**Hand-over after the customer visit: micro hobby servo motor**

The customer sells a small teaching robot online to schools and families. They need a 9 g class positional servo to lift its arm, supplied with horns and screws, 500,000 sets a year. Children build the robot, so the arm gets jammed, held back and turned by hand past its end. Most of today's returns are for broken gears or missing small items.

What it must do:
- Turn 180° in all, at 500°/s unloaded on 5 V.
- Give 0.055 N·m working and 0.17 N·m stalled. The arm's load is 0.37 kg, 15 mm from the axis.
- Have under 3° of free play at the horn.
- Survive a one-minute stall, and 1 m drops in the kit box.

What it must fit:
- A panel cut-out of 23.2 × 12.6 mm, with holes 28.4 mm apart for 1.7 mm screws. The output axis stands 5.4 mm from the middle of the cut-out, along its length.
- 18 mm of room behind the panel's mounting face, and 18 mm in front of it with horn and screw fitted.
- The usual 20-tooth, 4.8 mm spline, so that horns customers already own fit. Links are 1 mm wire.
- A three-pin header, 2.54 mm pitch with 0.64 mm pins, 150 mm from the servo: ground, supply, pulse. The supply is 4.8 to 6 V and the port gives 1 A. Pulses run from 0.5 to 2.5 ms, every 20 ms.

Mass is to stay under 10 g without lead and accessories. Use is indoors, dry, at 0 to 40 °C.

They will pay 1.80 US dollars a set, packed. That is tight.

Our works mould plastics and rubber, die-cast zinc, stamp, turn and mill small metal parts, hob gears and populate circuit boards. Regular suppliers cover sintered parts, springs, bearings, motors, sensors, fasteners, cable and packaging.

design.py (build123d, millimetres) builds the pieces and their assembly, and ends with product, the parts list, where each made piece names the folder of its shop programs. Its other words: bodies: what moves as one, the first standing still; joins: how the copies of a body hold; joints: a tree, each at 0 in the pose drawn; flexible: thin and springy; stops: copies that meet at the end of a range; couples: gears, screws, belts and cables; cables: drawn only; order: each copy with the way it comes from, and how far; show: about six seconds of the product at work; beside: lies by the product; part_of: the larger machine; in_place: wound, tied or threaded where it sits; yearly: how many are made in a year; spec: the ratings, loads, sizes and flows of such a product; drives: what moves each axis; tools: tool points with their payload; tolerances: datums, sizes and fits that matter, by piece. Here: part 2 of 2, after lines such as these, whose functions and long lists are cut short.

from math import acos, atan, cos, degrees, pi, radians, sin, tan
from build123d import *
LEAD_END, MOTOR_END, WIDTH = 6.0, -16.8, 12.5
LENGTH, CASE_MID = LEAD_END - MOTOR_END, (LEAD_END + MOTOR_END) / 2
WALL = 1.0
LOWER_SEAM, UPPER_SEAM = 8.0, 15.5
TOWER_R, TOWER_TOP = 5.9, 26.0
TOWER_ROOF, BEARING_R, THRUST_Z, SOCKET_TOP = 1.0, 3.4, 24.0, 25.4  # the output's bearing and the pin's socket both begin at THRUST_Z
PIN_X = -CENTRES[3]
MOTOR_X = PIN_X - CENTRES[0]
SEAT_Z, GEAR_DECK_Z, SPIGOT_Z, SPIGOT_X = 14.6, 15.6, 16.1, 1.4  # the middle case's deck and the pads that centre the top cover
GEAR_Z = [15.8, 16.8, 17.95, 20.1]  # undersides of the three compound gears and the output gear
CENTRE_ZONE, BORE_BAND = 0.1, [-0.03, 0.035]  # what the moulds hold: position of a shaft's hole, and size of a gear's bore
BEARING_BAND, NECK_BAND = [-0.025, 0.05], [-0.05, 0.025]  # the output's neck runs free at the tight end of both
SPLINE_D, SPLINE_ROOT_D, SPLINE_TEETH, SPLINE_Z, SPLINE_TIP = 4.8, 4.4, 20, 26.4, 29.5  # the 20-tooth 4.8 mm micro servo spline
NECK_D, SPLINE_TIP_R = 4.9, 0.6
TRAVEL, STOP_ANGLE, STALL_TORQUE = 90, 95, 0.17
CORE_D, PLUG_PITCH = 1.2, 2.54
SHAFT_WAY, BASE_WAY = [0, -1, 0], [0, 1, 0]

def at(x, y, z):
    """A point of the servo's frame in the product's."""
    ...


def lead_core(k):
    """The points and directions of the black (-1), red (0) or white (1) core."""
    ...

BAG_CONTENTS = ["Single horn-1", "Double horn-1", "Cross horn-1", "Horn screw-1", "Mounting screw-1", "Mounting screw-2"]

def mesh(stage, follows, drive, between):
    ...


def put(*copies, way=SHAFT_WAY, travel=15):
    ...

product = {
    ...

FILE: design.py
    "couples": [
        mesh(3, "third gear", "output", ["Third gear-1", "Output gear-1"]),
        mesh(2, "second gear", "third gear", ["Second gear-1", "Third gear-1"]),
        mesh(1, "first gear", "second gear", ["First gear-1", "Second gear-1"]),
        mesh(0, "rotor", "first gear", ["Motor pinion-1", "First gear-1"]),
    ],
    # 1 mN m x 261 x 0.65 for four greased stages gives the stall torque; 22,000 rpm / 261 gives 0.12 s for 60 degrees.
    # The board's firmware gives the motor no more than 4.8 V at the bridge, brakes it to rest before a reversal, and cuts a lasting stall back to 40 % of its current.
    "drives": [{"joint": "output", "by": ["Motor can-1", "Motor rotor-1"], "rated": 0.055, "peak": STALL_TORQUE, "speed": 500}],
    "tools": [{"on": "Output gear-1", "at": at(0, 0, SPLINE_TIP), "payload_kg": 0.37}],
    # Supply: one rail of 4.8 to 6 V, 0.78 A stalled, from the robot's controller by the red (plus) and black (ground) cores; the white core brings the pulse.
    # Motor: the board's H-bridge (1.8 A), by its two tabs. Potentiometer: the board's logic rail and converter input, by its three legs. No brake, fan or stop button.
    "cables": [{"d": CORE_D, "finish": colour, "through": lead_core(k)} for k, colour in ((-1, "black plastic"), (0, "#d8261c plastic"), (1, "white plastic"))],
    "order": [
        {"put": ["Middle case-1"]},
        put("Potentiometer-1", "Potentiometer shaft-1", way=BASE_WAY, travel=25),  # a flat ram presses it home by its back
        {"group": "motor", "steps": [
            {"put": ["Motor can-1", "Motor brush cap-1", "Motor rotor-1"]},
            put("Motor pinion-1", travel=5),
        ]},
        put("@motor", way=BASE_WAY, travel=20),
        put("Gear pin-1"),
        put("First gear-1"),
        put("Second gear-1"),
        put("Third gear-1"),
        put("Output gear-1"),  # an anvil backs the sensor shaft through the open case
        put("Top cover-1", travel=18),
        put("Control board-1", way=BASE_WAY, travel=5),  # held on its fingers while tabs and legs are soldered
        put("Bottom cover-1", way=BASE_WAY, travel=12),
        put(*(f"Case screw-{k}" for k in (1, 2, 3, 4)), way=BASE_WAY, travel=24),
        put("Plug housing-1", *(f"Socket contact-{k}" for k in (1, 2, 3)), way=[0, 0, 1]),
        *(put(copy, way=[0, 0, 1]) for copy in BAG_CONTENTS),
        {"put": ["Zip bag-1"], "in_place": "opened"},  # horns and screws are dropped in through its mouth
    ],
    "show": [
        {"move": {"output": TRAVEL}, "seconds": 1.2},
        {"move": {"output": -TRAVEL}, "seconds": 2},
        {"move": {"output": TRAVEL / 2}, "seconds": 1.6},
        {"move": {"output": 0}, "seconds": 1.2},
    ],
    "spec": {
        "grams": 9,  # the servo without lead and accessories
        "volts": 5,
        "watts": 3.7,  # stalled: 4.8 V at the bridge x 0.78 A
        "loads": [{"joint": "output", "newton_metres": STALL_TORQUE}],
    },
    "tolerances": {  # the shaft centres, from the gear pin in the middle case and from the output's bearing in the top cover, and the running fits
        "Middle case": {"datums": [[CASE_MID, WIDTH / 2 - WALL / 2, UPPER_SEAM], [PIN_X, 0, SEAT_Z]], "features": [{"at": [x, 0, SEAT_Z + 0.5], "position": CENTRE_ZONE} for x in (0, MOTOR_X)]},
        "Top cover": {"datums": [[CASE_MID, WIDTH / 2 - WALL / 2, UPPER_SEAM], [0, 0, TOWER_TOP - 0.3]], "features": [
            {"at": [PIN_X, 0, SOCKET_TOP - 0.5], "position": CENTRE_ZONE},
            {"at": [0, 0, TOWER_TOP - 0.3], "size": BEARING_BAND},
        ]},
        "Output gear": {"features": [{"at": [NECK_D / 2, 0, TOWER_TOP - 0.3 - GEAR_Z[3]], "size": NECK_BAND}]},
        **{gear: {"features": [{"at": [0, 0, 1.5], "size": BORE_BAND}]} for gear in ("First gear", "Second gear", "Third gear")},
    },
    "part_of": "XRP robot",
    "beside": [*BAG_CONTENTS, "Zip bag-1"],
}
